Hand-over note, visit to a maker of small brewing kettles

They need an electric immersion heater element that stands in water or wort. It goes into a port low in the kettle wall, and the brewer takes it out for cleaning after each brew. We supply everything from the weld at the wall outwards, except the cable and the controller. Volume is 5,000 a year.

**Port.** 2-inch sanitary clamp face (DIN 32676 series C): 64 mm flange, 2.85 mm rim, 20 degree back, seal circle 56.5 mm, tube 50.8 mm outside and 47.5 mm bore. Its welded end sits flush with the kettle's inside wall. The heated part must pass the bore with at least 3 mm free all round.

**Room.** The smallest kettle is 400 mm inside. From the inside wall, we may reach 360 mm in and 100 mm out. Mass is at most 1.5 kg complete, because the wall is thin.

**Power.** 9 kW from three-phase 380 V without neutral, through a four-core cable 9 to 11 mm thick. The cable must take a 100 N pull without loading the connections. Keep live metal at least 3 mm through air from earthed metal.

**Heat.** No heating inside the port, nor in the first 5 mm beyond the inside wall. Wort burns on above about 12 W/cm2. They would like to stay below that, but they can stir and their controller can turn the power down.

**Use.** Opened and closed with bare, wet hands. It boils for hours and meets brewery cleaners. The kettle is open, but they test the port at 6 bar.

**Price.** Factory cost of 45 euro complete.

**Our side.** A general metalware maker: sheet work, pressing, welding, furnace brazing, forging, casting, machining, plastics and rubber moulding, springs, plating and polishing, with the usual suppliers of wire, tube, ceramics, fasteners and electrical parts, and a subcontractor for filled heating elements.

---

**What the port and the kettle leave me**

The bore is 47.5 mm and needs 3 mm free all round, so the bundle can be at most 41.5 mm across. The ferrule is 21.5 mm long and the squeezed gasket 1.6 mm, so the head's wet face lies 23.1 mm outside the kettle's inside wall. The tips may therefore stand up to 383 mm from that face.

The load cases are 6 bar on the port, 100 N on the cable, hard hands on the clamp, and hours at boiling heat.

**Three hairpins, in parallel planes**

Three phases suggest three equal resistors. I use hairpins of 8 mm tube, with six legs on a 32 mm circle. They measure 40 mm across and leave 3.75 mm all round. A 34 mm circle would leave only 2.75 mm.

Joining neighbouring legs in pairs would give three identical hairpins, but also three tight bends, and no three adjacent terminals would belong to three different hairpins. I run one wide hairpin across the middle and a narrow one on each side. Only two bends are tight, and one arc-shaped link joins three adjacent pins as the star point.

The wide hairpin reaches 350 mm from the wet face and the narrow ones 330 mm. The narrow tips end where the wide bend begins, so the tubes stay 8 mm apart. With equal reach, the bends would close to 5.9 mm.

**9 kW against burnt wort**

Each coil gives 3 kW, at 380²/9000 = 16.0 ohms. That takes 3.98 m of 0.6 mm nickel-chromium wire, wound 3.2 mm across. Delta would need 48 ohms a coil and three links. In the same wire the turns would have a pitch of 0.4 mm, less than the wire itself, so star wins.

The narrow hairpin has 588 mm of active length: 3000 W / (π × 0.8 × 58.8 cm) = 20.3 W/cm2. The wide one has 18.7. Both are above the 12 they would like. Using the last 33 mm of allowed reach would only bring 20.3 down to about 18, so I keep that room for ports welded off the kettle's diameter. Six hairpins would get below 12, but each weighs about 0.18 kg. Three more would take the heater from 1.16 to 1.7 kg, and they would double the dearest pieces.

**Cold ends and terminals**

A 3.55 mm steel pin carries the current through each leg's cold end. Its full section ends 30 mm beyond the wet face, 6.9 mm inside the kettle. The sheath's bore is 6.4 mm, which leaves 1.4 mm of compacted magnesium oxide round the pin.

Silicone closes each tube mouth. A ceramic bush bedded in it stands 6 mm high and gives that much creepage path. M4 nuts and washers hold the link and the installer's ring terminals. The earth screw has a blind hole in the head, with 2.3 mm of steel left below it.

**One head for seal, tubes and cap**

The head is turned from 304, with the face and gasket groove cut in one chucking. Screwed tube glands would allow a hairpin to be replaced, but nuts for 8 mm tube are typically 16 or 17 mm across flats, and the legs stand only 16 mm apart. I braze the legs into 8.1 mm reamed holes through the 12 mm plate. One furnace run closes all six joints.

**Closing the port with wet hands**

A clamp with two loose halves and two bolts gives wet hands more pieces to hold and two nuts to tighten. I choose two hinged halves with a swing bolt and a wing nut. The flanks of their groove ride up the rims' 20 degree backs and squeeze a silicone gasket from 2.0 to 1.6 mm. The lugs then stand 11.5 mm apart and the rims clear the groove's root by 1.5 mm, so the gasket stops the travel and not the steel.

A finger-tight 1.5 N m gives 1.5 / (0.2 × 0.006) = 1,250 N in the M6 bolt. With the hinge's share, the mean ring tension is 1.33 kN, and the squeeze is π × 1.33 / tan 28.5° = 7.7 kN with friction. If only two thirds of the ring bears, that is still 5 kN. The 6 bar test pushes with 0.6 × π/4 × 64² = 1.9 kN.

A hard 3 N m gives 2,500 N, or 124 MPa in the bolt's thread.

A window in the wing nut would save 10 g, but a bar through it could lever the bolt until it broke and let boiling wort out. The nut is therefore solid, with a blind thread 21 mm deep. The closed bolt reaches 12.7 mm into it. If the rims met the groove's root, the lugs would close by another 2 × 1.5 × 87.5 / 41 = 6.4 mm and the bolt would reach 19.1 mm, so the nut can't jam before the gasket is squeezed.

The price decides how the halves are made. Milling ring, groove and lugs from solid costs too much at this volume, so they are investment cast in 304 and only the holes are drilled.

**Keeping the pull off the studs**

A cable gland on the end of the cap is the usual answer. The cap's end wall already lies 77.6 mm from the inside wall, and a gland of 25 mm or more would pass the 100 mm limit. It would also twist the cable whenever the cap is unscrewed. I put the grip inside: a sheet-steel yoke brazed into the head's collar, with a bar screwed against the cable. The cap has only a spigot and turns freely round the cable.

Left open, the spigot would let splashes onto the terminals. A silicone boot closes it. It stretches over the spigot, where its bead sits in a groove, and over the cable, and it is slid back before the cap is turned.

A cap that unscrews by hand would bare 380 V. An M3 screw through its wall therefore stands in one of six notches milled in the head's collar. To meet a notch, the shut cap is turned back by less than 60°, which lifts it by at most 0.25 mm. A hard 3 N m on the cap puts 3 / 0.0265 = 113 N on the screw, or on average 19 MPa on the 2 mm of plastic round it. The notch also tilts the screw, which this sum leaves out, so the lock must first be tried at 3 N m.

The cap sits on metal at boiling heat. PC-ABS would creep there, so it is moulded in PBT-GF30, which bears 130 °C. Its M51 × 1.5 thread is chased on a lathe, which saves an unscrewing mould. The boot's groove is turned and the locking screw's hole drilled and tapped after it.

**Making and buying**

The sheaths start as 9.5 × 0.8 mm tube. They are filled straight, rolled down to 8 mm, annealed, bent, and pressed again at the bend. The element subcontractor does the filling and rolling.

The ferrule is turned. The wing nut is investment cast. Pins and rivets are cold formed, the swing bolt is formed with its eye, the link is stamped, and yoke and bar are laser cut. Gasket and boot are moulded. Powder, potting, bushes, nuts, washers and screws are bought.

**Order of assembly**

1. Weld the pins to the coils, then fill, roll, anneal and bend the elements.
2. Push the legs through the head, spring in the yoke, and braze everything in one fixture.
3. Cap the tube mouths, electropolish, leak-test and bake dry.
4. Pour the seals and bed the bushes; fit nuts, link and earth screw; test the insulation.
5. Fit the cord bar, the cap, its locking screw and the boot.
6. Rivet the clamp, slide gasket and ferrule over the bundle, and close it.

**Check against the brief**

- Port sizes: met for flange (64 mm), rim (2.85), back (20°), seal circle (56.5) and tube (50.8 × 47.5). The gasket groove is a half round of 1.5 mm radius, not the standard's rounded vee, so other makers' gaskets are to be tested.
- Free space in the bore: met, 3.75 mm against 3.
- Reach inward: met, 350 − 23.1 = 327 mm of the 360 allowed. It is still a long heater and does not suit smaller kettles.
- Reach outward: met, 21.5 + 1.6 + 9.5 + 53 = 85.6 mm to the spigot's end, and 97.6 mm with the 12 mm of boot beyond it; the limit is 100.
- Mass: met, about 1.16 kg of at most 1.5 (hairpins 0.55, head 0.24, ferrule 0.08, clamp 0.20, the rest 0.09).
- 9 kW: to be tested. Rolling lowers a coil's resistance, so the first rods must set the winding allowance.
- Unheated length: met, 6.9 mm beyond the wall, where 5 are asked.
- 12 W/cm2: missed, at 18.7 and 20.3. Wort burns on unless it is stirred or the power is turned down. Unstirred, the controller must hold it to 9 × 12 / 20.3 = 5.3 kW.
- Air gap: met, 4.2 mm at the yoke's legs for the 3 required, if the installer uses short bare terminals and turns them inward.
- Cable pull of 100 N: about 50 MPa of bending in the yoke's beam, and 100 × 5.5 / 2 / 2.33 = 118 MPa in its legs if the cradle takes it all; 304 yields at about 205. Grip on the cable to be tested.
- 6 bar: to be tested; by calculation the squeeze is more than twice the push.
- Bare hands: met for the clamp, which needs no tool: 1.5 / 0.026 = 58 N on each wing; the brewer never has to open the cap. After a boil the steel burns the fingers and must cool first; whether brewers can wait is to be asked of the kettle maker.
- Boiling and cleaners: to be tested, chiefly on gasket, cap and boot.
- 45 euro: not costed; parts and labour have to be priced before tooling is ordered. Cast clamp halves, three hairpins, a single braze run and the chased cap thread serve it.

Weak spots:
- At 3 N m a soft gasket is squeezed by more than 30%, and I expect the clamp ring to settle once by about 0.1 mm. Repeated closing must settle the gasket's hardness, and a ring that goes on settling must be deepened. The nut must be turned by hand only: pliers or a pipe on its wings could still break the bolt and let boiling wort out.
- The narrow hairpins have an inside bend radius of only 4 mm. That stretches the outside by about 4/8 = 50%, close to what annealed 304 bears. The element subcontractor must prove it on sectioned samples, or the tube must be thinner.
- The heater must be unplugged before the locking screw is undone, and that can be forgotten; the cap needs a warning beside the screw, which isn't in the model yet. The boot can also be left slid back after wiring, and the cap's rim has no gasket, so only the spray test can show that the closed cap keeps water out.
- The heated length must stay under liquid. Dry hairpins would glow, so the kettle's controller must cut the power before any of them is bare. This protection is still missing: how the controller senses the level, and where it cuts, has to be worked out with the kettle maker. The model doesn't have it.

Next:
1. Spray the closed cap with its boot on and test its insulation; release waits for this.
2. Try the cut-out with the kettle maker, on a draining kettle; release waits for this too.
3. Run the tests still open, on winding, bends, cable grip, port, clamp ring, gasket, cap, cap lock and boot; they hold up release as well.
4. Ask the kettle maker whether brewers can wait for the steel to cool, and whether 5.3 kW heats unstirred wort fast enough; if it doesn't, the wort must be stirred.

design.py (build123d, millimetres) builds the pieces and their assembly, and ends with product, the parts list, where each made piece names the folder of its shop programs. Its other words: bodies: what moves as one, the first standing still; joins: how the copies of a body hold; joints: a tree, each at 0 in the pose drawn; after: joints that move first; holds_by: the pair that keeps a setting, or hand, or load; stops: copies that meet at the end of a range; order: each copy with the way it comes from, and how far; show: about six seconds of the product at work; stands: false if it is held, hung or bolted down; mounted: what a wall, door or bench holds; comes_out: pulls right out; part_of: the larger machine; in_place: wound, tied or threaded where it sits; yearly: how many are made in a year; spec: the ratings, loads, sizes and flows of such a product.

FILE: design.py
from math import acos, ceil, cos, degrees, pi, radians, sin, tan

from build123d import *


# Both flanges: 2-inch sanitary clamp face (DIN 32676 series C, tube 50.8 x 1.65)
FLANGE_D = 64
RIM = 2.85
TAPER = 20  # back of the rim
BEAD_CIRCLE = 56.5
BEAD_R = 1.5
FERRULE_D = 50.8
FERRULE_BORE = 47.5
FERRULE_L = 21.5
GASKET_T, GASKET_BEAD_W, GASKET_BEAD_H = 2, 2.2, 5.2  # free
FACE_GAP = 1.6  # the gasket as squeezed
EDGE = 0.3

# Head, from its wet face
PLATE_T = 12
EARTH_DRILL, EARTH_DRILL_L, EARTH_TAP_L = 3.3, 9.7, 8.5  # blind, so the wet face stays shut
NECK_D = 56
SEAT = 9.5  # the shoulder for the cap
HEAD_L = 20
COLLAR_BORE = 45
THREAD_D, THREAD_P = 51, 1.5  # M51 x 1.5 for the cap
THREAD_PLAY = 0.1  # on the diameter of each of the two threads
RELIEF_D, RELIEF_W = 48.8, 3
LEAD = 1.1  # chamfer at the thread's start
LEG_HOLE = 8.1  # leaves 0.05 a side for the nickel braze
LEG_CHAMFER = 0.5  # on the wet face: leads the legs in and holds the braze paste
MOUTH = 18  # where the sheaths end, set by the brazing fixture

# Elements: three hairpins in star
VOLTS, WATTS = 380, 9000
SHEATH_D = 8
SHEATH_WALL = 0.8
TUBE_D = 9.5  # as the tube is filled, before it is rolled down
FILL_DENSITY = 3  # g/cm3 as rolled down
LEG_CIRCLE = 32
WIDE_REACH, NARROW_REACH = 350, 330  # from the wet face to the tips
BUNDLE_TURN = 60
WIDE_R, NARROW_R = LEG_CIRCLE / 2, LEG_CIRCLE / 4
WIDE, NARROW = [(r, MOUTH + reach - r - SHEATH_D / 2) for r, reach in ((WIDE_R, WIDE_REACH), (NARROW_R, NARROW_REACH))]  # bend radius, straight leg
SHEATH_BORE = SHEATH_D - 2 * SHEATH_WALL
COLD_L = 30  # unheated beyond the wet face
WIRE_D, COIL_D = 0.6, 3.2
WIRE, RESISTIVITY = "nickel-chromium 80/20", 1.14  # ohm mm2/m at working heat
OHMS = VOLTS**2 / WATTS  # of each coil
WIRE_L = 1000 * OHMS * pi * WIRE_D**2 / 4 / RESISTIVITY

# Terminals, from the mouth of the sheath
PIN_M, PIN_P = 4, 0.7
PIN_D = 3.55  # the blank of the rolled thread
PIN_OUT, PIN_THREAD = 17, 12
PIN_IN = MOUTH + COLD_L
PIN_CONE, PIN_TIP_L = 1.5, 5  # the spigot that carries the coil
PIN_KNURL = (-45, -15)  # keys the pin in the fill against the nuts' pull and torque
PIN_TIP_D = COIL_D - 2 * WIRE_D
BUSH_D, BUSH_H, BUSH_IN, BUSH_SPIGOT, BUSH_BORE = 9, 6, 3, 6, 4.2
SEAL_L = 4
WASHER_D, WASHER_T, WASHER_BORE = 9, 0.8, 4.3  # ISO 7089 M4
LOCK_D, LOCK_T, LOCK_BORE, LOCK_SPLIT = 7.6, 0.9, 4.4, 0.3  # DIN 127 B M4, pressed flat
NUT_AF, NUT_H = 7, 3.2  # ISO 4032 M4
LINK_T, LINK_W, LINK_HOLE = 1, 9, 4.7
EARTH_SCREW = (PIN_M, 8, 8, 3.1)  # ISO 7045 M4: thread, length, head across and high

# Cord grip for a four-core cable of 9 to 11, from the head's floor. It stands fast on the head, and the cap turns freely round the cable
GRIP_T, GRIP_W, GRIP_CORNER = 2, 8, 2  # sheet of yoke and bar
YOKE_H, YOKE_LEG = 38.5, 3.5
CRADLE_R, CRADLE_ANGLE = 5.5, 60  # the cable lies in it, in line with the cap's spigot
CRADLE_FLANK = ((CRADLE_R + GRIP_T / 2) * cos(radians(CRADLE_ANGLE)) - 1.5 * GRIP_T * (1 - cos(radians(CRADLE_ANGLE)))) / sin(radians(CRADLE_ANGLE))
GRIP_M, GRIP_P, GRIP_HOLE, GRIP_PITCH = 3, 0.5, 3.4, 24
GRIP_SCREW = (GRIP_M, 10, 5.6, 2.4)  # ISO 7045 M3
GRIP_HOLES = [(side * GRIP_PITCH / 2, YOKE_H - GRIP_W / 2) for side in (1, -1)]

# Cap, from its rim
CAP_D, CAP_L, CAP_DRAFT, CAP_CORNER = 56, 45, 1, 5.5
CAP_WALL = 3
CAP_BORE = 49.7  # at the mouth; with its draft it is the 6H minor diameter where the threads engage
CAP_LEAD = 1  # chamfer at the mouth
CAP_THREAD_L = 12.5
CAP_BEAD_D, CAP_BEAD_L = 58.5, 1.8
PADS, PAD_L, PAD_ANGLE, PAD_RAMP, PAD_TURN = 3, 7, 35, 12, 180  # turned so that the locking screw meets a notch
CAP_BLEND, CAP_EDGE = 1, 0.5
SPIGOT_D, SPIGOT_BORE, SPIGOT_L = 19.5, 14.5, 8

# Boot, from its wide end, drawn free: it stretches over the spigot and the cable
BOOT_BORE, BOOT_NECK, BOOT_WALL, BOOT_BEAD_R = 19, 8.5, 1.5, 0.8
BOOT_SLEEVE, BOOT_CONE, BOOT_L = 6.5, 10.5, 18.5

# Locking screw, through the cap's wall into one of six notches in the end of the head's collar
CATCH_R, CATCH_Z, CATCH_SEAT_D = 27.5, 8.5, 6.5  # the flat under its head, from the cap's axis and rim
CATCH = Pos(-CATCH_R, 0, CATCH_Z) * Rot(0, -90, 0)
CATCH_SCREW = (GRIP_M, 4, 5.6, 2.4)  # ISO 7045 M3
NOTCH_W, NOTCH_D = 4, 4

# Clamp
CLAMP_D, CLAMP_BORE, CLAMP_W = 73, 59, 14.5
ROOT_D = 67  # of the groove
FLARE, FLARE_SHIFT = 0.35, 2.5  # lead-in at the groove's ends: a wider groove about a centre beyond the split
LUG_GAP, LUG_T, LUG_REACH, LUG_ROOT = 11.5, 8, 55, 37
BOLT_X, SLOT_END = 46.5, 40
SLOT_W, TONGUE_W = 7, 6.4
HINGE_X, EAR_R, EAR_SLOPE, HINGE_PLAY = 41, 5.5, 45, 0.7
LUG_CORNER, CLAMP_EDGE = 1, 0.5
NUT_SEAT_D, NUT_SEAT_DEPTH = 12.5, 0.7  # keeps the wing nut from walking out of the slot
PIVOT_Y, LUG_TOP, HINGE = (LUG_GAP + LUG_T) / 2, LUG_GAP / 2 + LUG_T, Vector(HINGE_X, 0)
RIVET_HEAD_D, RIVET_HEAD_H = 6, 1.4
RIVET_D, RIVET_HOLE, PIVOT_HOLE = 4.5, 4.6, 4.7  # tongue and eye stay free when the rivet is set

# Swing bolt, from its pivot
BOLT_M, BOLT_P, BOLT_L, BOLT_THREAD = 6, 1, 35.5, 27
SHANK_D = 5.35  # the blank of the rolled thread
EYE_D = 10

# Wing nut, from its bearing face
BARREL_D, BARREL_H, WING_BLEND = 10.5, 9.5, 8
WING_SPAN, WING_T, WING_TIP_T = 26, 11, 3.5
WING_FOOT, WING_TOP, WING_CROWN = 20.5, 27.5, 28.5
WING_DRILL, WING_DRILL_L, WING_TAP_L = 5, 24, 21  # blind, and deeper than the bolt can reach
WING_TURN = -14

UP = (Align.CENTER, Align.CENTER, Align.MIN)
DOWN = (Align.CENTER, Align.CENTER, Align.MAX)


def rim_at(d):
    """Thickness of a flange at diameter d."""
    return RIM + (FLANGE_D - d) / 2 * tan(radians(TAPER))


def polar(r, angle):
    return Vector(r * cos(radians(angle)), r * sin(radians(angle)))


def head_outline():
    return [(0, 0), (FLANGE_D / 2 - EDGE, 0), (FLANGE_D / 2, EDGE), (FLANGE_D / 2, RIM), (NECK_D / 2, rim_at(NECK_D)),
            (NECK_D / 2, SEAT - EDGE), (NECK_D / 2 - EDGE, SEAT), (RELIEF_D / 2, SEAT), (RELIEF_D / 2, SEAT + RELIEF_W),
            (THREAD_D / 2, SEAT + RELIEF_W), (THREAD_D / 2, HEAD_L - LEAD), (THREAD_D / 2 - LEAD, HEAD_L),
            (COLLAR_BORE / 2 + EDGE, HEAD_L), (COLLAR_BORE / 2, HEAD_L - EDGE), (COLLAR_BORE / 2, PLATE_T), (0, PLATE_T)]


def make_head():
    with BuildPart() as head:
        with BuildSketch(Plane.XZ):
            Polygon(*head_outline(), align=None)
        revolve()
        Torus(BEAD_CIRCLE / 2, BEAD_R, mode=Mode.SUBTRACT)
        with PolarLocations(LEG_CIRCLE / 2, 6):
            Cylinder(LEG_HOLE / 2, PLATE_T, align=UP, mode=Mode.SUBTRACT)
            Cone(LEG_HOLE / 2 + LEG_CHAMFER, LEG_HOLE / 2, LEG_CHAMFER, align=UP, mode=Mode.SUBTRACT)
        with Locations((0, 0, PLATE_T)):
            Cylinder(PIN_M / 2, EARTH_TAP_L, align=DOWN, mode=Mode.SUBTRACT)
            Cylinder(EARTH_DRILL / 2, EARTH_DRILL_L, align=DOWN, mode=Mode.SUBTRACT)
        with Locations(*[Location((0, 0, HEAD_L), (0, 0, turn)) for turn in (0, 60, 120)]):  # notches for the cap's locking screw
            Box(FLANGE_D, NOTCH_W, NOTCH_D, align=DOWN, mode=Mode.SUBTRACT)
    return head.part


def make_ferrule():
    with BuildPart() as ferrule:
        with BuildSketch(Plane.XZ):
            Polygon((FERRULE_BORE / 2, 0), (FLANGE_D / 2 - EDGE, 0), (FLANGE_D / 2, EDGE), (FLANGE_D / 2, RIM),
                    (FERRULE_D / 2, rim_at(FERRULE_D)), (FERRULE_D / 2, FERRULE_L), (FERRULE_BORE / 2, FERRULE_L), align=None)
        revolve()
        Torus(BEAD_CIRCLE / 2, BEAD_R, mode=Mode.SUBTRACT)
    return ferrule.part


def make_gasket():
    with BuildPart() as gasket:
        with BuildSketch(Plane.XZ):
            with Locations(((FLANGE_D + FERRULE_BORE) / 4, 0)):
                Rectangle((FLANGE_D - FERRULE_BORE) / 2 - 2 * EDGE, GASKET_T)
            with Locations((BEAD_CIRCLE / 2, 0)):
                SlotOverall(GASKET_BEAD_H, GASKET_BEAD_W, rotation=90)
        revolve()
    return gasket.part


def hairpin(r, leg, start, outside, inside):
    """A tube along a hairpin of radius r, whose legs begin `start` below the mouths."""
    with BuildPart() as tube:
        with BuildLine(Plane.XZ):
            Line((r, -start), (r, -leg))
            ThreePointArc((r, -leg), (0, -leg - r), (-r, -leg))
            Line((-r, -leg), (-r, -start))
        with BuildSketch(Plane.XY.offset(-start)):
            with Locations((r, 0)):
                Circle(outside / 2)
                Circle(inside / 2, mode=Mode.SUBTRACT)
        sweep()
    return tube.part


def make_wide_sheath():
    return hairpin(*WIDE, 0, SHEATH_D, SHEATH_BORE)


def make_narrow_sheath():
    return hairpin(*NARROW, 0, SHEATH_D, SHEATH_BORE)


def make_wide_coil():
    return hairpin(*WIDE, PIN_IN + PIN_CONE, COIL_D, PIN_TIP_D)


def make_narrow_coil():
    return hairpin(*NARROW, PIN_IN + PIN_CONE, COIL_D, PIN_TIP_D)


def make_fill(r, leg):
    with BuildPart() as fill:
        add(hairpin(r, leg, BUSH_IN + SEAL_L, SHEATH_BORE, COIL_D))
        with Locations((r, 0), (-r, 0)):
            Cylinder(PIN_D / 2, PIN_IN + PIN_CONE, align=DOWN, mode=Mode.SUBTRACT)
    return fill.part


def make_cold_pin():
    tip = -PIN_IN - PIN_CONE - PIN_TIP_L
    with BuildPart() as pin:
        with BuildSketch(Plane.XZ):
            Polygon((0, tip), (PIN_TIP_D / 2, tip), (PIN_TIP_D / 2, tip + PIN_TIP_L), (PIN_D / 2, -PIN_IN), (PIN_D / 2, PIN_OUT - PIN_THREAD),
                    (PIN_M / 2, PIN_OUT - PIN_THREAD), (PIN_M / 2, PIN_OUT), (0, PIN_OUT), align=None)
        revolve()
    return pin.part


def make_end_seal():  # the bush is bedded in it while wet, so the only creepage path is over the bush's outside
    with BuildPart() as seal:
        Cylinder(SHEATH_BORE / 2, BUSH_IN + SEAL_L, align=DOWN)
        Cylinder(BUSH_BORE / 2, PIN_OUT - PIN_THREAD, align=UP)
        add(make_insulator(), mode=Mode.SUBTRACT)
        Hole(PIN_D / 2)
    return seal.part


def make_insulator():
    with BuildPart() as bush:
        Cylinder(BUSH_D / 2, BUSH_H, align=UP)
        Cylinder(BUSH_SPIGOT / 2, BUSH_IN, align=DOWN)
        Hole(BUSH_BORE / 2)
    return bush.part


def make_washer():
    with BuildPart() as washer:
        Cylinder(WASHER_D / 2, WASHER_T, align=UP)
        Hole(WASHER_BORE / 2)
    return washer.part


def make_lock_washer():
    with BuildPart() as washer:
        Cylinder(LOCK_D / 2, LOCK_T, align=UP)
        Hole(LOCK_BORE / 2)
        Box(LOCK_D, LOCK_SPLIT, LOCK_D, align=(Align.MIN, Align.CENTER, Align.CENTER), mode=Mode.SUBTRACT)
    return washer.part


def make_nut():
    with BuildPart() as nut:
        with BuildSketch():
            RegularPolygon(NUT_AF / 2, 6, major_radius=False, rotation=30)
            Circle(PIN_M / 2, mode=Mode.SUBTRACT)
        extrude(amount=NUT_H)
    return nut.part


def make_screw(d, length, head_d, head_h):
    with BuildPart() as screw:
        Cylinder(head_d / 2, head_h, align=UP)
        fillet(screw.edges().sort_by(Axis.Z)[-1], head_h / 2)
        with Locations(*[Location((0, 0, head_h), (0, 0, turn)) for turn in (0, 90)]):  # cross recess
            Box(d, d / 4, d / 2, align=DOWN, mode=Mode.SUBTRACT)
        Cylinder(d / 2, length, align=DOWN)
    return screw.part


def make_star_link():  # joins one end of each hairpin
    with BuildPart() as link:
        with BuildSketch():
            SlotArc(CenterArc((0, 0), LEG_CIRCLE / 2, -60, 120, mode=Mode.PRIVATE), LINK_W)
            with PolarLocations(LEG_CIRCLE / 2, 3, -60, 180):
                Circle(LINK_HOLE / 2, mode=Mode.SUBTRACT)
        extrude(amount=LINK_T)
    return link.part


def yoke_outline(width):  # a beam on two legs
    with BuildSketch() as outline:
        Rectangle(width, YOKE_H, align=UP[1:])
        Rectangle(width - 2 * YOKE_LEG, YOKE_H - GRIP_W, align=UP[1:], mode=Mode.SUBTRACT)
        fillet(outline.vertices().filter_by(lambda corner: corner.Y > 0), GRIP_CORNER)
    return outline.sketch


def make_cord_yoke():  # its legs spring into the collar, between the terminals
    with BuildPart() as yoke:
        with BuildSketch():
            with BuildLine():
                cradle = CenterArc((0, 0), CRADLE_R + GRIP_T / 2, 0, CRADLE_ANGLE)
                flank = PolarLine(cradle @ 1, CRADLE_FLANK, 90 + CRADLE_ANGLE)
                knee = JernArc(flank @ 1, flank % 1, 1.5 * GRIP_T, -CRADLE_ANGLE)
                Line(knee @ 1, (0, COLLAR_BORE / 2))
                mirror(about=Plane.XZ)
            trace(line_width=GRIP_T)
        extrude(amount=YOKE_H, dir=(0, 0, 1))
        with BuildSketch(Plane.YZ):
            add(yoke_outline(COLLAR_BORE))
            with Locations(*GRIP_HOLES):
                Circle(GRIP_M / 2, mode=Mode.SUBTRACT)
        extrude(amount=2 * CRADLE_R, both=True, mode=Mode.INTERSECT)
    return yoke.part


def make_cord_bar():  # screwed down on the yoke until a cable is laid in
    with BuildPart() as bar:
        with BuildSketch():
            SlotCenterToCenter(GRIP_PITCH, GRIP_W)
            with GridLocations(GRIP_PITCH, 0, 2, 1):
                Circle(GRIP_HOLE / 2, mode=Mode.SUBTRACT)
        extrude(amount=GRIP_T)
    return bar.part


def grip_pads():
    """Low pads behind the cap's bead, ramped at both ends."""
    foot, base, crest = CAP_BEAD_L - CAP_EDGE, CAP_D / 2 - 1, CAP_BEAD_D / 2
    with BuildPart() as pads:
        with BuildSketch(Plane.XZ) as section:
            Polygon((base, foot), (crest, foot), (crest - (PAD_L - foot) * tan(radians(CAP_DRAFT)), PAD_L), (base, PAD_L), align=None)
            fillet(section.vertices().sort_by_distance((crest, PAD_L, 0))[0], CAP_EDGE)
        revolve()
        with BuildSketch():
            with PolarLocations(0, PADS):
                Polygon(polar(base - 1, -PAD_ANGLE / 2 - PAD_RAMP), polar(crest, -PAD_ANGLE / 2), polar(CAP_D, 0),
                        polar(crest, PAD_ANGLE / 2), polar(base - 1, PAD_ANGLE / 2 + PAD_RAMP), align=None)
        extrude(amount=PAD_L, mode=Mode.INTERSECT)
    return pads.part


def make_cap(threaded=True):
    slope = tan(radians(CAP_DRAFT))
    floor, end = CAP_L - CAP_WALL, CAP_L + SPIGOT_L
    shoulder, inside = (CAP_D / 2 - CAP_L * slope, CAP_L), (CAP_BORE / 2 - floor * slope, floor)
    with BuildPart() as cap:
        with BuildSketch(Plane.XZ) as section:
            Polygon((CAP_BEAD_D / 2, 0), (CAP_BEAD_D / 2, CAP_BEAD_L), (CAP_D / 2 - CAP_BEAD_L * slope, CAP_BEAD_L), shoulder,
                    (SPIGOT_D / 2 + SPIGOT_L * slope, CAP_L), (SPIGOT_D / 2, end), (SPIGOT_BORE / 2, end),
                    (SPIGOT_BORE / 2 - (end - floor) * slope, floor), inside, (CAP_BORE / 2 - CAP_LEAD * slope, CAP_LEAD), (CAP_BORE / 2 + CAP_LEAD, 0), align=None)
            for corner, radius in ((shoulder, CAP_CORNER), (inside, CAP_CORNER - CAP_WALL), ((SPIGOT_D / 2, CAP_L), CAP_BLEND), ((SPIGOT_BORE / 2, floor), CAP_BLEND),
                                   ((SPIGOT_D / 2, end), CAP_EDGE), ((SPIGOT_BORE / 2, end), CAP_EDGE),
                                   ((CAP_BEAD_D / 2, CAP_BEAD_L), CAP_EDGE), ((CAP_D / 2, CAP_BEAD_L), CAP_EDGE)):
                fillet(section.vertices().sort_by_distance((*corner, 0))[0], radius)
        revolve()
        add(grip_pads())
        if threaded:
            Cylinder(THREAD_D / 2, CAP_THREAD_L, align=UP, mode=Mode.SUBTRACT)
            with Locations((0, 0, CAP_L + SPIGOT_L / 2)):  # groove for the boot's bead
                Torus(SPIGOT_D / 2, BOOT_BEAD_R, mode=Mode.SUBTRACT)
            with Locations(CATCH):
                Cylinder(GRIP_M / 2, CATCH_SCREW[1], align=DOWN, mode=Mode.SUBTRACT)
                Cylinder(CATCH_SEAT_D / 2, CAP_WALL, align=UP, mode=Mode.SUBTRACT)
    return cap.part


def make_boot():
    sleeve, neck = BOOT_BORE / 2, BOOT_NECK / 2
    with BuildPart() as boot:
        with BuildSketch(Plane.XZ):
            Polygon((sleeve, 0), (sleeve + BOOT_WALL, 0), (sleeve + BOOT_WALL, BOOT_SLEEVE + BOOT_WALL / 2), (neck + BOOT_WALL, BOOT_CONE + BOOT_WALL / 2),
                    (neck + BOOT_WALL, BOOT_L), (neck, BOOT_L), (neck, BOOT_CONE), (sleeve, BOOT_SLEEVE), align=None)
        revolve()
        with Locations((0, 0, BOOT_SLEEVE - SPIGOT_L / 2)):
            Torus(SPIGOT_D / 2, BOOT_BEAD_R)
    return boot.part

def clamp_half():
    """Half a grooved ring, with the slotted lug at one end and the boss of the hinge at the other."""
    fair = degrees(acos((CLAMP_D / 2 - EAR_R) / HINGE_X))
    heel = HINGE + polar(EAR_R, 270 - EAR_SLOPE)
    root, crown = Vector(-LUG_ROOT, LUG_TOP), (0, CLAMP_D / 2)
    with BuildPart() as half:
        with BuildSketch() as side:
            with BuildLine():
                Polyline(root, (-LUG_REACH, LUG_TOP), (-LUG_REACH, LUG_GAP / 2), (0, LUG_GAP / 2), heel + polar(EAR_R * 3, 180 - EAR_SLOPE), heel)
                ThreePointArc(heel, HINGE + (EAR_R, 0), HINGE + polar(EAR_R, fair))
                Line(HINGE + polar(EAR_R, fair), polar(CLAMP_D / 2, fair))
                RadiusArc(crown, polar(CLAMP_D / 2, fair), CLAMP_D / 2)
                TangentArc(crown, root, tangent=(-1, 0))  # the ring deepens toward the lug, where the bolt bends it most
            make_face()
            fillet(side.vertices().group_by(Axis.X)[0], LUG_CORNER)
            fillet(side.vertices().sort_by_distance(root)[0], 2 * LUG_CORNER)
            Circle(CLAMP_BORE / 2, mode=Mode.SUBTRACT)
            fillet(side.vertices().sort_by_distance((-CLAMP_BORE / 2, LUG_GAP / 2, 0))[0], 3 * LUG_CORNER)
        extrude(amount=CLAMP_W / 2, both=True)
        fillet(half.edges().group_by(Axis.Z)[0] + half.edges().group_by(Axis.Z)[-1], CLAMP_EDGE)
        # The groove's flanks lie on the backs of both rims, and flare at their ends to go over a gasket that is not yet squeezed
        for flare, shift in ((0, 0), (FLARE, FLARE_SHIFT)):
            with BuildSketch(Plane.XZ.offset(shift)) as groove:
                flank = [(d / 2, FACE_GAP / 2 + rim_at(d) + flare) for d in (NECK_D, ROOT_D)]
                Polygon(*[(r, -z) for r, z in flank], *flank[::-1], align=None)
                fillet(groove.vertices().group_by(Axis.X)[-1], CLAMP_EDGE)
            revolve(axis=Axis((0, -shift, 0), (0, 0, 1)), mode=Mode.SUBTRACT)
        with BuildSketch(Plane.XZ):
            with Locations((-SLOT_END - LUG_REACH / 2, 0)):
                SlotOverall(LUG_REACH, SLOT_W)
        extrude(amount=-CLAMP_D / 2, mode=Mode.SUBTRACT)
    return half.part


def make_upper_clamp(drilled=True):
    with BuildPart() as upper:
        add(clamp_half())
        with BuildSketch(Plane.XY.offset(TONGUE_W / 2), Plane.XY.offset(-CLAMP_W / 2 - TONGUE_W / 2)):  # room for the lower half's ears
            with Locations(Location(HINGE + polar(EAR_R + HINGE_PLAY, 90 + EAR_SLOPE), EAR_SLOPE)):
                Rectangle(6 * EAR_R, 3 * EAR_R, align=(Align.CENTER, Align.MAX))
        extrude(amount=CLAMP_W / 2, mode=Mode.SUBTRACT)
        with BuildSketch(Plane.XZ.offset(-LUG_TOP)):
            with Locations((-BOLT_X, 0)):
                Circle(NUT_SEAT_D / 2)
        extrude(amount=NUT_SEAT_DEPTH, mode=Mode.SUBTRACT)
        if drilled:
            with Locations(HINGE):
                Hole(PIVOT_HOLE / 2)
    return upper.part


def make_lower_clamp(drilled=True):
    with BuildPart() as lower:
        add(clamp_half())
        with Locations((HINGE_X, EAR_R + HINGE_PLAY)):  # room for the tongue
            Box(5 * EAR_R, 3 * EAR_R, SLOT_W, align=(Align.CENTER, Align.MAX, Align.CENTER), mode=Mode.SUBTRACT)
        if drilled:
            with Locations(HINGE, (-BOLT_X, PIVOT_Y)):
                Hole(RIVET_HOLE / 2)
    return lower.part


def make_rivet():
    grip, r = CLAMP_W / 2, RIVET_HEAD_D / 2
    with BuildPart() as rivet:
        with BuildSketch(Plane.XZ):
            with BuildLine():
                Polyline((0, grip + RIVET_HEAD_H), (0, 0), (RIVET_D / 2, 0), (RIVET_D / 2, grip), (r, grip), (r, grip + EDGE))
                TangentArc((0, grip + RIVET_HEAD_H), (r, grip + EDGE), tangent=(1, 0))
            make_face()
        revolve()
        mirror(about=Plane.XY)
    return rivet.part


def make_swing_bolt():
    with BuildPart() as bolt:
        Sphere(EYE_D / 2)
        Box(EYE_D, TONGUE_W, EYE_D, mode=Mode.INTERSECT)
        Cylinder(SHANK_D / 2, BOLT_L - BOLT_THREAD, align=UP)
        with Locations((0, 0, BOLT_L)):
            Cylinder(BOLT_M / 2, BOLT_THREAD, align=DOWN)
        chamfer(bolt.edges().group_by(Axis.Z)[-1], BOLT_P / 2)
        Cylinder(PIVOT_HOLE / 2, EYE_D, rotation=(90, 0, 0), mode=Mode.SUBTRACT)
    return bolt.part

def make_wing_nut(tapped=True):
    tip = WING_SPAN / 2
    with BuildPart() as nut:
        with BuildSketch(Plane.XZ) as section:
            with BuildLine():
                Polyline((0, WING_CROWN), (0, 0), (BARREL_D / 2, 0), (BARREL_D / 2, BARREL_H), (tip, WING_FOOT), (tip, WING_TOP))
                TangentArc((0, WING_CROWN), (tip, WING_TOP), tangent=(1, 0))
            make_face()
            fillet(section.vertices().sort_by_distance((BARREL_D / 2, BARREL_H, 0))[0], WING_BLEND)
        revolve()
        with BuildSketch():
            with BuildLine():
                for side in (1, -1):
                    ThreePointArc((-tip, side * WING_TIP_T / 2), (0, side * WING_T / 2), (tip, side * WING_TIP_T / 2))
                    Polyline((side * tip, -WING_TIP_T / 2), (side * (tip + 1), 0), (side * tip, WING_TIP_T / 2))
            make_face()
        extrude(amount=WING_CROWN + 1, mode=Mode.INTERSECT)
        fillet(nut.edges().filter_by(lambda edge: edge.bounding_box().max.Z > WING_TOP - 0.1 and abs(edge.center().Y) > 1), CLAMP_EDGE)
        if tapped:
            Cylinder(BOLT_M / 2, WING_TAP_L, align=UP, mode=Mode.SUBTRACT)
            Cylinder(WING_DRILL / 2, WING_DRILL_L, align=UP, mode=Mode.SUBTRACT)
    return nut.part


# Places. The heater lies along y with its cap toward the front; `axis` is the middle of the gasket.
HEIGHT = CLAMP_D / 2
axis = Pos(0, 0, HEIGHT) * Rot(90, 0, 0)
face = axis * Pos(0, 0, FACE_GAP / 2) * Rot(0, 0, BUNDLE_TURN)
mouths = face * Pos(0, 0, MOUTH)
sides = [mouths * Pos(0, side * WIDE_R * sin(radians(60))) for side in (1, -1)]
# The link joins pins 1 to 3 as the star point. Bare DIN 46234 ring terminals, turned inward, take the phases to the top washers of pins 4 to 6; earth goes to the middle screw
legs = [mouths * Rot(0, 0, 60 * (k - 1)) * Pos(WIDE_R, 0) for k in range(6)]
earth = face * Pos(0, 0, PLATE_T)
LINK_Z = BUSH_H + WASHER_T + NUT_H
tops = [leg * Pos(0, 0, LINK_Z + (LINK_T if k < 3 else 0)) for k, leg in enumerate(legs)] + [earth]
grip = earth * Pos(-GRIP_T / 2, 0, YOKE_H - GRIP_W / 2) * Rot(0, -90, 0) * Rot(0, 0, 90)
pivot = Pos(-BOLT_X, 0, HEIGHT - PIVOT_Y)
lid = axis * Pos(0, 0, FACE_GAP / 2 + SEAT) * Rot(0, 0, PAD_TURN)

if __name__ == "__main__":
    sheath, coil, fill = make_narrow_sheath(), make_narrow_coil(), make_fill(*NARROW)
    pin, seal, bush, rivet = make_cold_pin(), make_end_seal(), make_insulator(), make_rivet()
    washer, lock, nut = make_washer(), make_lock_washer(), make_nut()
    assembly = Compound(children=[
        face * make_head(),  # Head-1
        mouths * make_wide_sheath(),  # Wide sheath-1
        mouths * make_wide_coil(),  # Wide coil-1
        mouths * make_fill(*WIDE),  # Wide fill-1
        *[side * sheath for side in sides],  # Narrow sheath
        *[side * coil for side in sides],  # Narrow coil
        *[side * fill for side in sides],  # Narrow fill
        *[leg * pin for leg in legs],  # Cold pin
        *[leg * seal for leg in legs],  # End seal
        *[leg * bush for leg in legs],  # Insulator
        *[leg * Pos(0, 0, BUSH_H) * washer for leg in legs],  # Washer
        *[leg * Pos(0, 0, BUSH_H + WASHER_T) * nut for leg in legs],  # Nut
        mouths * Pos(0, 0, LINK_Z) * make_star_link(),  # Star link-1
        *[top * washer for top in tops],  # Washer
        *[top * Pos(0, 0, WASHER_T) * lock for top in tops],  # Lock washer
        *[top * Pos(0, 0, WASHER_T + LOCK_T) * nut for top in tops[:6]],  # Nut
        earth * Pos(0, 0, WASHER_T + LOCK_T) * make_screw(*EARTH_SCREW),  # Earth screw-1
        earth * make_cord_yoke(),  # Cord yoke-1
        grip * make_cord_bar(),  # Cord bar-1
        *[grip * Pos(x, 0, GRIP_T) * make_screw(*GRIP_SCREW) for x, _ in GRIP_HOLES],  # Grip screw
        lid * make_cap(),  # Cap-1
        lid * CATCH * make_screw(*CATCH_SCREW),  # Locking screw-1
        lid * Pos(0, 0, CAP_L + SPIGOT_L - BOOT_SLEEVE) * make_boot(),  # Boot-1
        axis * make_gasket(),  # Gasket-1
        axis * Rot(180, 0, 0) * Pos(0, 0, FACE_GAP / 2) * make_ferrule(),  # Ferrule-1
        axis * make_upper_clamp(),  # Upper clamp-1
        axis * Rot(180, 0, 0) * make_lower_clamp(),  # Lower clamp-1
        *[axis * Pos(at) * rivet for at in (HINGE, (-BOLT_X, -PIVOT_Y, 0))],  # Rivet
        pivot * make_swing_bolt(),  # Swing bolt-1
        Pos(-BOLT_X, 0, HEIGHT + LUG_TOP - NUT_SEAT_DEPTH) * Rot(0, 0, WING_TURN) * make_wing_nut(),  # Wing nut-1
    ])

STEEL, CAP_MATERIAL = "stainless steel 304", "PBT-GF30 V0"  # the cap sits on a head at boiling heat; this grade bears 130 C for good
SLACK = 5 * 360  # the gasket springs back, and the wing nut then clears its seat and the lug's tip
NUT_OFF = 360 * ceil((BOLT_L - PIVOT_Y - LUG_TOP + NUT_SEAT_DEPTH) / BOLT_P)
CAP_OFF = 360 * ceil((HEAD_L - SEAT) / THREAD_P)
CATCH_OFF = 360 * ceil(CATCH_SCREW[1] / GRIP_P)
SWING_END, OPEN_END = 218, 146  # the bolt meets the lower half, and the upper half's heel the lower one
OPENED, DROP = {"tighten": SLACK, "swing": 110, "open": 110}, 45
RELEASE = {**OPENED, "unclamp": DROP, "withdraw": 120}
M4 = {"d": PIN_M, "pitch": PIN_P}
# The legs of each hairpin, numbered like the pins
HAIRPINS = [("Wide sheath-1", "Wide coil-1", "Wide fill-1", (2, 5)), ("Narrow sheath-1", "Narrow coil-1", "Narrow fill-1", (3, 4)), ("Narrow sheath-2", "Narrow coil-2", "Narrow fill-2", (1, 6))]
BACK = [0, -1, 0]  # toward the cap


def made(folder, finish="polished stainless steel", material=STEEL, **more):
    return {"folder": folder, "material": material, "finish": finish, **more}


def copies(name, first=1, last=6):
    return [f"{name}-{k}" for k in range(first, last + 1)]


def fill_grams(r, leg):
    """What the sheath holds between its seals, round pins and wire."""
    room = SHEATH_BORE**2 * (2 * (leg - BUSH_IN - SEAL_L) + pi * r) - 2 * PIN_D**2 * (PIN_IN - BUSH_IN - SEAL_L) - WIRE_D**2 * WIRE_L
    return round(FILL_DENSITY * pi / 4 * room / 1000)


def element(sheath, coil, fill, ends):
    """The pins are welded to the bare coil; coil and fill go into the tube while it is straight, before it is rolled down, annealed and bent."""
    core = {"group": coil + " on pins", "steps": [{"put": [coil]}, {"put": [f"Cold pin-{k}" for k in ends], "from": BACK, "travel": 2 * PIN_TIP_L}]}
    return {"group": sheath + " filled", "steps": [core, {"put": [sheath]}, {"put": [f"@{coil} on pins"], "in_place": "threaded"}, {"put": [fill], "in_place": "poured"}]}


product = {
    "name": "Tri-clamp immersion heater",
    "yearly": 5000,
    "pieces": {
        "Head": made("head", threads=[{"male": True, "d": THREAD_D, "pitch": THREAD_P, "from": [0, 0, SEAT + RELIEF_W], "to": [0, 0, HEAD_L]},
                                      {"male": False, **M4, "from": [0, 0, PLATE_T], "to": [0, 0, PLATE_T - EARTH_TAP_L]}]),
        "Wide sheath": made("wide_sheath"),
        "Narrow sheath": made("narrow_sheath"),
        "Wide coil": made("wide_coil", "stainless steel", WIRE, flexible=True),
        "Narrow coil": made("narrow_coil", "stainless steel", WIRE, flexible=True),
        "Wide fill": {"bought": "magnesium oxide powder, electrical grade", "material": "ceramic powder", "finish": "white", "grams": fill_grams(*WIDE)},
        "Narrow fill": {"bought": "magnesium oxide powder, electrical grade", "material": "ceramic powder", "finish": "white", "grams": fill_grams(*NARROW)},
        "Cold pin": made("cold_pin", "stainless steel", threads=[{"male": True, **M4, "from": [0, 0, PIN_OUT - PIN_THREAD], "to": [0, 0, PIN_OUT]}]),
        "End seal": {"bought": "silicone potting compound, 200 C", "material": "silicone", "finish": "red rubber", "grams": 0.1},
        "Insulator": {"bought": "steatite terminal bush 9 x 6 for 8 mm tube", "material": "ceramic", "finish": "white", "grams": 1},
        "Washer": {"bought": "ISO7089 M4", "material": STEEL, "finish": "stainless steel"},
        "Nut": {"bought": "ISO4032 M4", "material": STEEL, "finish": "stainless steel"},
        "Star link": made("star_link", "nickel", "brass C260"),
        "Lock washer": {"bought": "spring lock washer M4, DIN 127 B, 4.4 x 7.6 x 0.9", "material": "stainless spring steel 301", "finish": "stainless steel", "grams": 0.2},
        "Earth screw": {"bought": "ISO7045 M4x8", "material": STEEL, "finish": "stainless steel"},
        "Cord yoke": made("cord_yoke", threads=[{"male": False, "d": GRIP_M, "pitch": GRIP_P, "from": [-GRIP_T / 2, *at], "to": [GRIP_T / 2, *at]} for at in GRIP_HOLES]),
        "Cord bar": made("cord_bar", "stainless steel"),
        "Grip screw": {"bought": "ISO7045 M3x10", "material": STEEL, "finish": "stainless steel"},
        "Cap": made("cap", "black plastic", CAP_MATERIAL, threads=[{"male": False, "d": THREAD_D, "pitch": THREAD_P, "from": [0, 0, 0], "to": [0, 0, CAP_THREAD_L]},
                                                              {"male": False, "d": GRIP_M, "pitch": GRIP_P, "from": [-CATCH_R, 0, CATCH_Z], "to": [-THREAD_D / 2, 0, CATCH_Z]}]),
        "Locking screw": {"bought": "ISO7045 M3x4", "material": STEEL, "finish": "stainless steel"},
        "Boot": made("boot", "red rubber", "silicone", flexible=True),
        "Gasket": made("gasket", "white rubber", "silicone"),
        "Ferrule": made("ferrule"),
        "Upper clamp": made("upper_clamp"),
        "Lower clamp": made("lower_clamp"),
        "Rivet": made("rivet", "stainless steel", set=True),
        "Swing bolt": made("swing_bolt", "stainless steel", threads=[{"male": True, "d": BOLT_M, "pitch": BOLT_P, "from": [0, 0, BOLT_L - BOLT_THREAD], "to": [0, 0, BOLT_L]}]),
        "Wing nut": made("wing_nut", threads=[{"male": False, "d": BOLT_M, "pitch": BOLT_P, "from": [0, 0, 0], "to": [0, 0, WING_TAP_L]}]),
    },
    "bodies": {
        "port": ["Ferrule-1", "Gasket-1"],
        "heater": ["Head-1", "Star link-1", "Earth screw-1", "Cord yoke-1", "Cord bar-1", *copies("Grip screw", 1, 2), *[name for parts in HAIRPINS for name in parts[:3]],
                   *copies("Cold pin"), *copies("End seal"), *copies("Insulator"), *copies("Washer", 1, 13), *copies("Lock washer", 1, 7), *copies("Nut", 1, 12)],
        "cap": ["Cap-1", "Boot-1"], "lock": ["Locking screw-1"], "lower half": ["Lower clamp-1", "Rivet-1", "Rivet-2"], "upper half": ["Upper clamp-1"], "bolt": ["Swing bolt-1"], "nut": ["Wing nut-1"],
    },
    "joins": [
        *[[sheath, "Head-1", "braze"] for sheath, _, _, _ in HAIRPINS],  # nickel braze, in a vacuum furnace
        ["Cord yoke-1", "Head-1", "braze"],  # in the same run, set square to the legs by the same fixture
        *[[fill, sheath, "crimp"] for sheath, _, fill, _ in HAIRPINS],  # the tube is rolled down on its fill, which then grips the pins
        *[[f"Cold pin-{k}", fill, "crimp"] for _, _, fill, ends in HAIRPINS for k in ends],
        *[[f"Cold pin-{k}", coil, "weld"] for _, coil, _, ends in HAIRPINS for k in ends],
        *[[f"End seal-{k}", sheath, "glue"] for sheath, _, _, ends in HAIRPINS for k in ends],  # potting, cured in the tube's mouth with the bush in it
        ["Rivet-1", "Lower clamp-1", "stake"], ["Rivet-2", "Lower clamp-1", "stake"],
    ],
    "joints": [
        # The opened clamp is taken off by hand, along no guide; its holders hold only while it is closed
        {"name": "unclamp", "type": "slide", "on": "port", "moves": "lower half", "at": axis.position, "axis": [0, 0, -1], "range": [0, DROP], "comes_out": True,
         "after": OPENED, "holds_by": ["Wing nut-1", "Upper clamp-1"]},
        {"name": "withdraw", "type": "slide", "on": "port", "moves": "heater", "at": axis.position, "axis": BACK, "range": [0, WIDE_REACH + 10], "comes_out": True,
         "after": {**OPENED, "unclamp": DROP}, "holds_by": ["Lower clamp-1", "Head-1"]},
        # Bolt and upper half are locked by the tight wing nut, and swing freely once it is slack
        {"name": "swing", "type": "hinge", "on": "lower half", "moves": "bolt", "at": pivot.position, "axis": BACK, "range": [0, SWING_END], "after": {"tighten": SLACK}, "holds_by": "hand"},
        {"name": "tighten", "type": "screw", "on": "bolt", "moves": "nut", "at": pivot.position, "axis": [0, 0, 1], "pitch": BOLT_P, "range": [0, NUT_OFF], "comes_out": True},
        {"name": "open", "type": "hinge", "on": "lower half", "moves": "upper half", "at": [HINGE_X, 0, HEIGHT], "axis": [0, 1, 0], "range": [0, OPEN_END],
         "after": {"tighten": SLACK, "swing": 90}, "holds_by": "hand"},
        {"name": "unscrew", "type": "screw", "on": "heater", "moves": "cap", "at": axis.position, "axis": BACK, "pitch": THREAD_P, "range": [0, CAP_OFF], "comes_out": True,
         "after": {"unlock": CATCH_OFF}},  # and with the boot slid back along the cable
        {"name": "unlock", "type": "screw", "on": "cap", "moves": "lock", "at": (lid * CATCH).position, "axis": [1, 0, 0], "pitch": GRIP_P, "range": [0, CATCH_OFF], "comes_out": True},
    ],
    "stops": [
        {"joint": "tighten", "at": 0, "between": ["Wing nut-1", "Upper clamp-1"]},
        {"joint": "swing", "at": SWING_END, "between": ["Swing bolt-1", "Lower clamp-1"]},
        {"joint": "open", "at": 0, "between": ["Upper clamp-1", "Head-1"]},
        {"joint": "open", "at": OPEN_END, "between": ["Upper clamp-1", "Lower clamp-1"]},
        {"joint": "unclamp", "at": 0, "between": ["Lower clamp-1", "Ferrule-1"]},
        {"joint": "unscrew", "at": 0, "between": ["Cap-1", "Head-1"]},
        {"joint": "unlock", "at": 0, "between": ["Locking screw-1", "Cap-1"]},
    ],
    "order": [
        *[element(*parts) for parts in HAIRPINS],
        {"put": ["Head-1"]},
        *[{"put": [f"@{sheath} filled"], "from": [0, 1, 0], "travel": 45} for sheath, _, _, _ in HAIRPINS],
        {"put": ["Cord yoke-1"], "from": BACK, "travel": 30},
        {"put": copies("End seal"), "in_place": "poured"},
        *[{"put": put, "from": BACK, "travel": 40} for put in (
            copies("Insulator"), copies("Washer"), copies("Nut"), ["Star link-1"], copies("Washer", 7, 13), copies("Lock washer", 1, 7),
            copies("Nut", 7, 12), ["Earth screw-1"])],
        *[{"put": put, "from": grip.z_axis.direction, "travel": 30} for put in (["Cord bar-1"], copies("Grip screw", 1, 2))],
        {"put": ["Cap-1"], "from": BACK, "travel": CAP_L},
        {"put": ["Locking screw-1"], "from": [1, 0, 0], "travel": 20},
        {"put": ["Boot-1"], "from": BACK, "travel": 20},
        {"put": ["Gasket-1"], "from": [0, 1, 0], "travel": WIDE_REACH + 10},
        {"put": ["Ferrule-1"], "from": [0, 1, 0], "travel": WIDE_REACH + 10},
        {"group": "bolt half", "steps": [{"put": ["Lower clamp-1"]}, {"put": ["Swing bolt-1"], "from": [0, 0, 1], "travel": 20}, {"put": ["Rivet-2"], "from": BACK, "travel": 20}]},
        {"put": ["@bolt half"], "from": [0, 0, -1], "travel": 65},
        {"put": ["Upper clamp-1"], "from": [0, 0, 1], "travel": 45},
        {"put": ["Rivet-1"], "from": BACK, "travel": 20},
        {"put": ["Wing nut-1"], "from": [0, 0, 1], "travel": 20},
    ],
    "show": [
        *[{"move": {joint: to}, "seconds": 0.65} for joint, to in RELEASE.items()],
        *[{"move": {joint: 0}, "seconds": 0.55} for joint in reversed(RELEASE)],
    ],
    # The ferrule is welded into the kettle's wall. Cable, fuse, earth-fault trip and thermostat come with the kettle's controller; its dry-run cut-out is still missing and has to be worked out with the kettle maker
    "stands": False,
    "mounted": ["Ferrule-1"],
    "part_of": "brew kettle",
    "spec": {"volts": VOLTS, "watts": WATTS, "hot": {sheath: 115 for sheath, _, _, _ in HAIRPINS},
             "loads": [{"in": "Ferrule-1", "bar": 6}, {"joint": "tighten", "newton_metres": 3}, {"on": "Cord yoke-1", "newtons": 100, "way": BACK, "at": (grip * Pos(0, 0, -GRIP_T / 2 - CRADLE_R)).position}]},
}
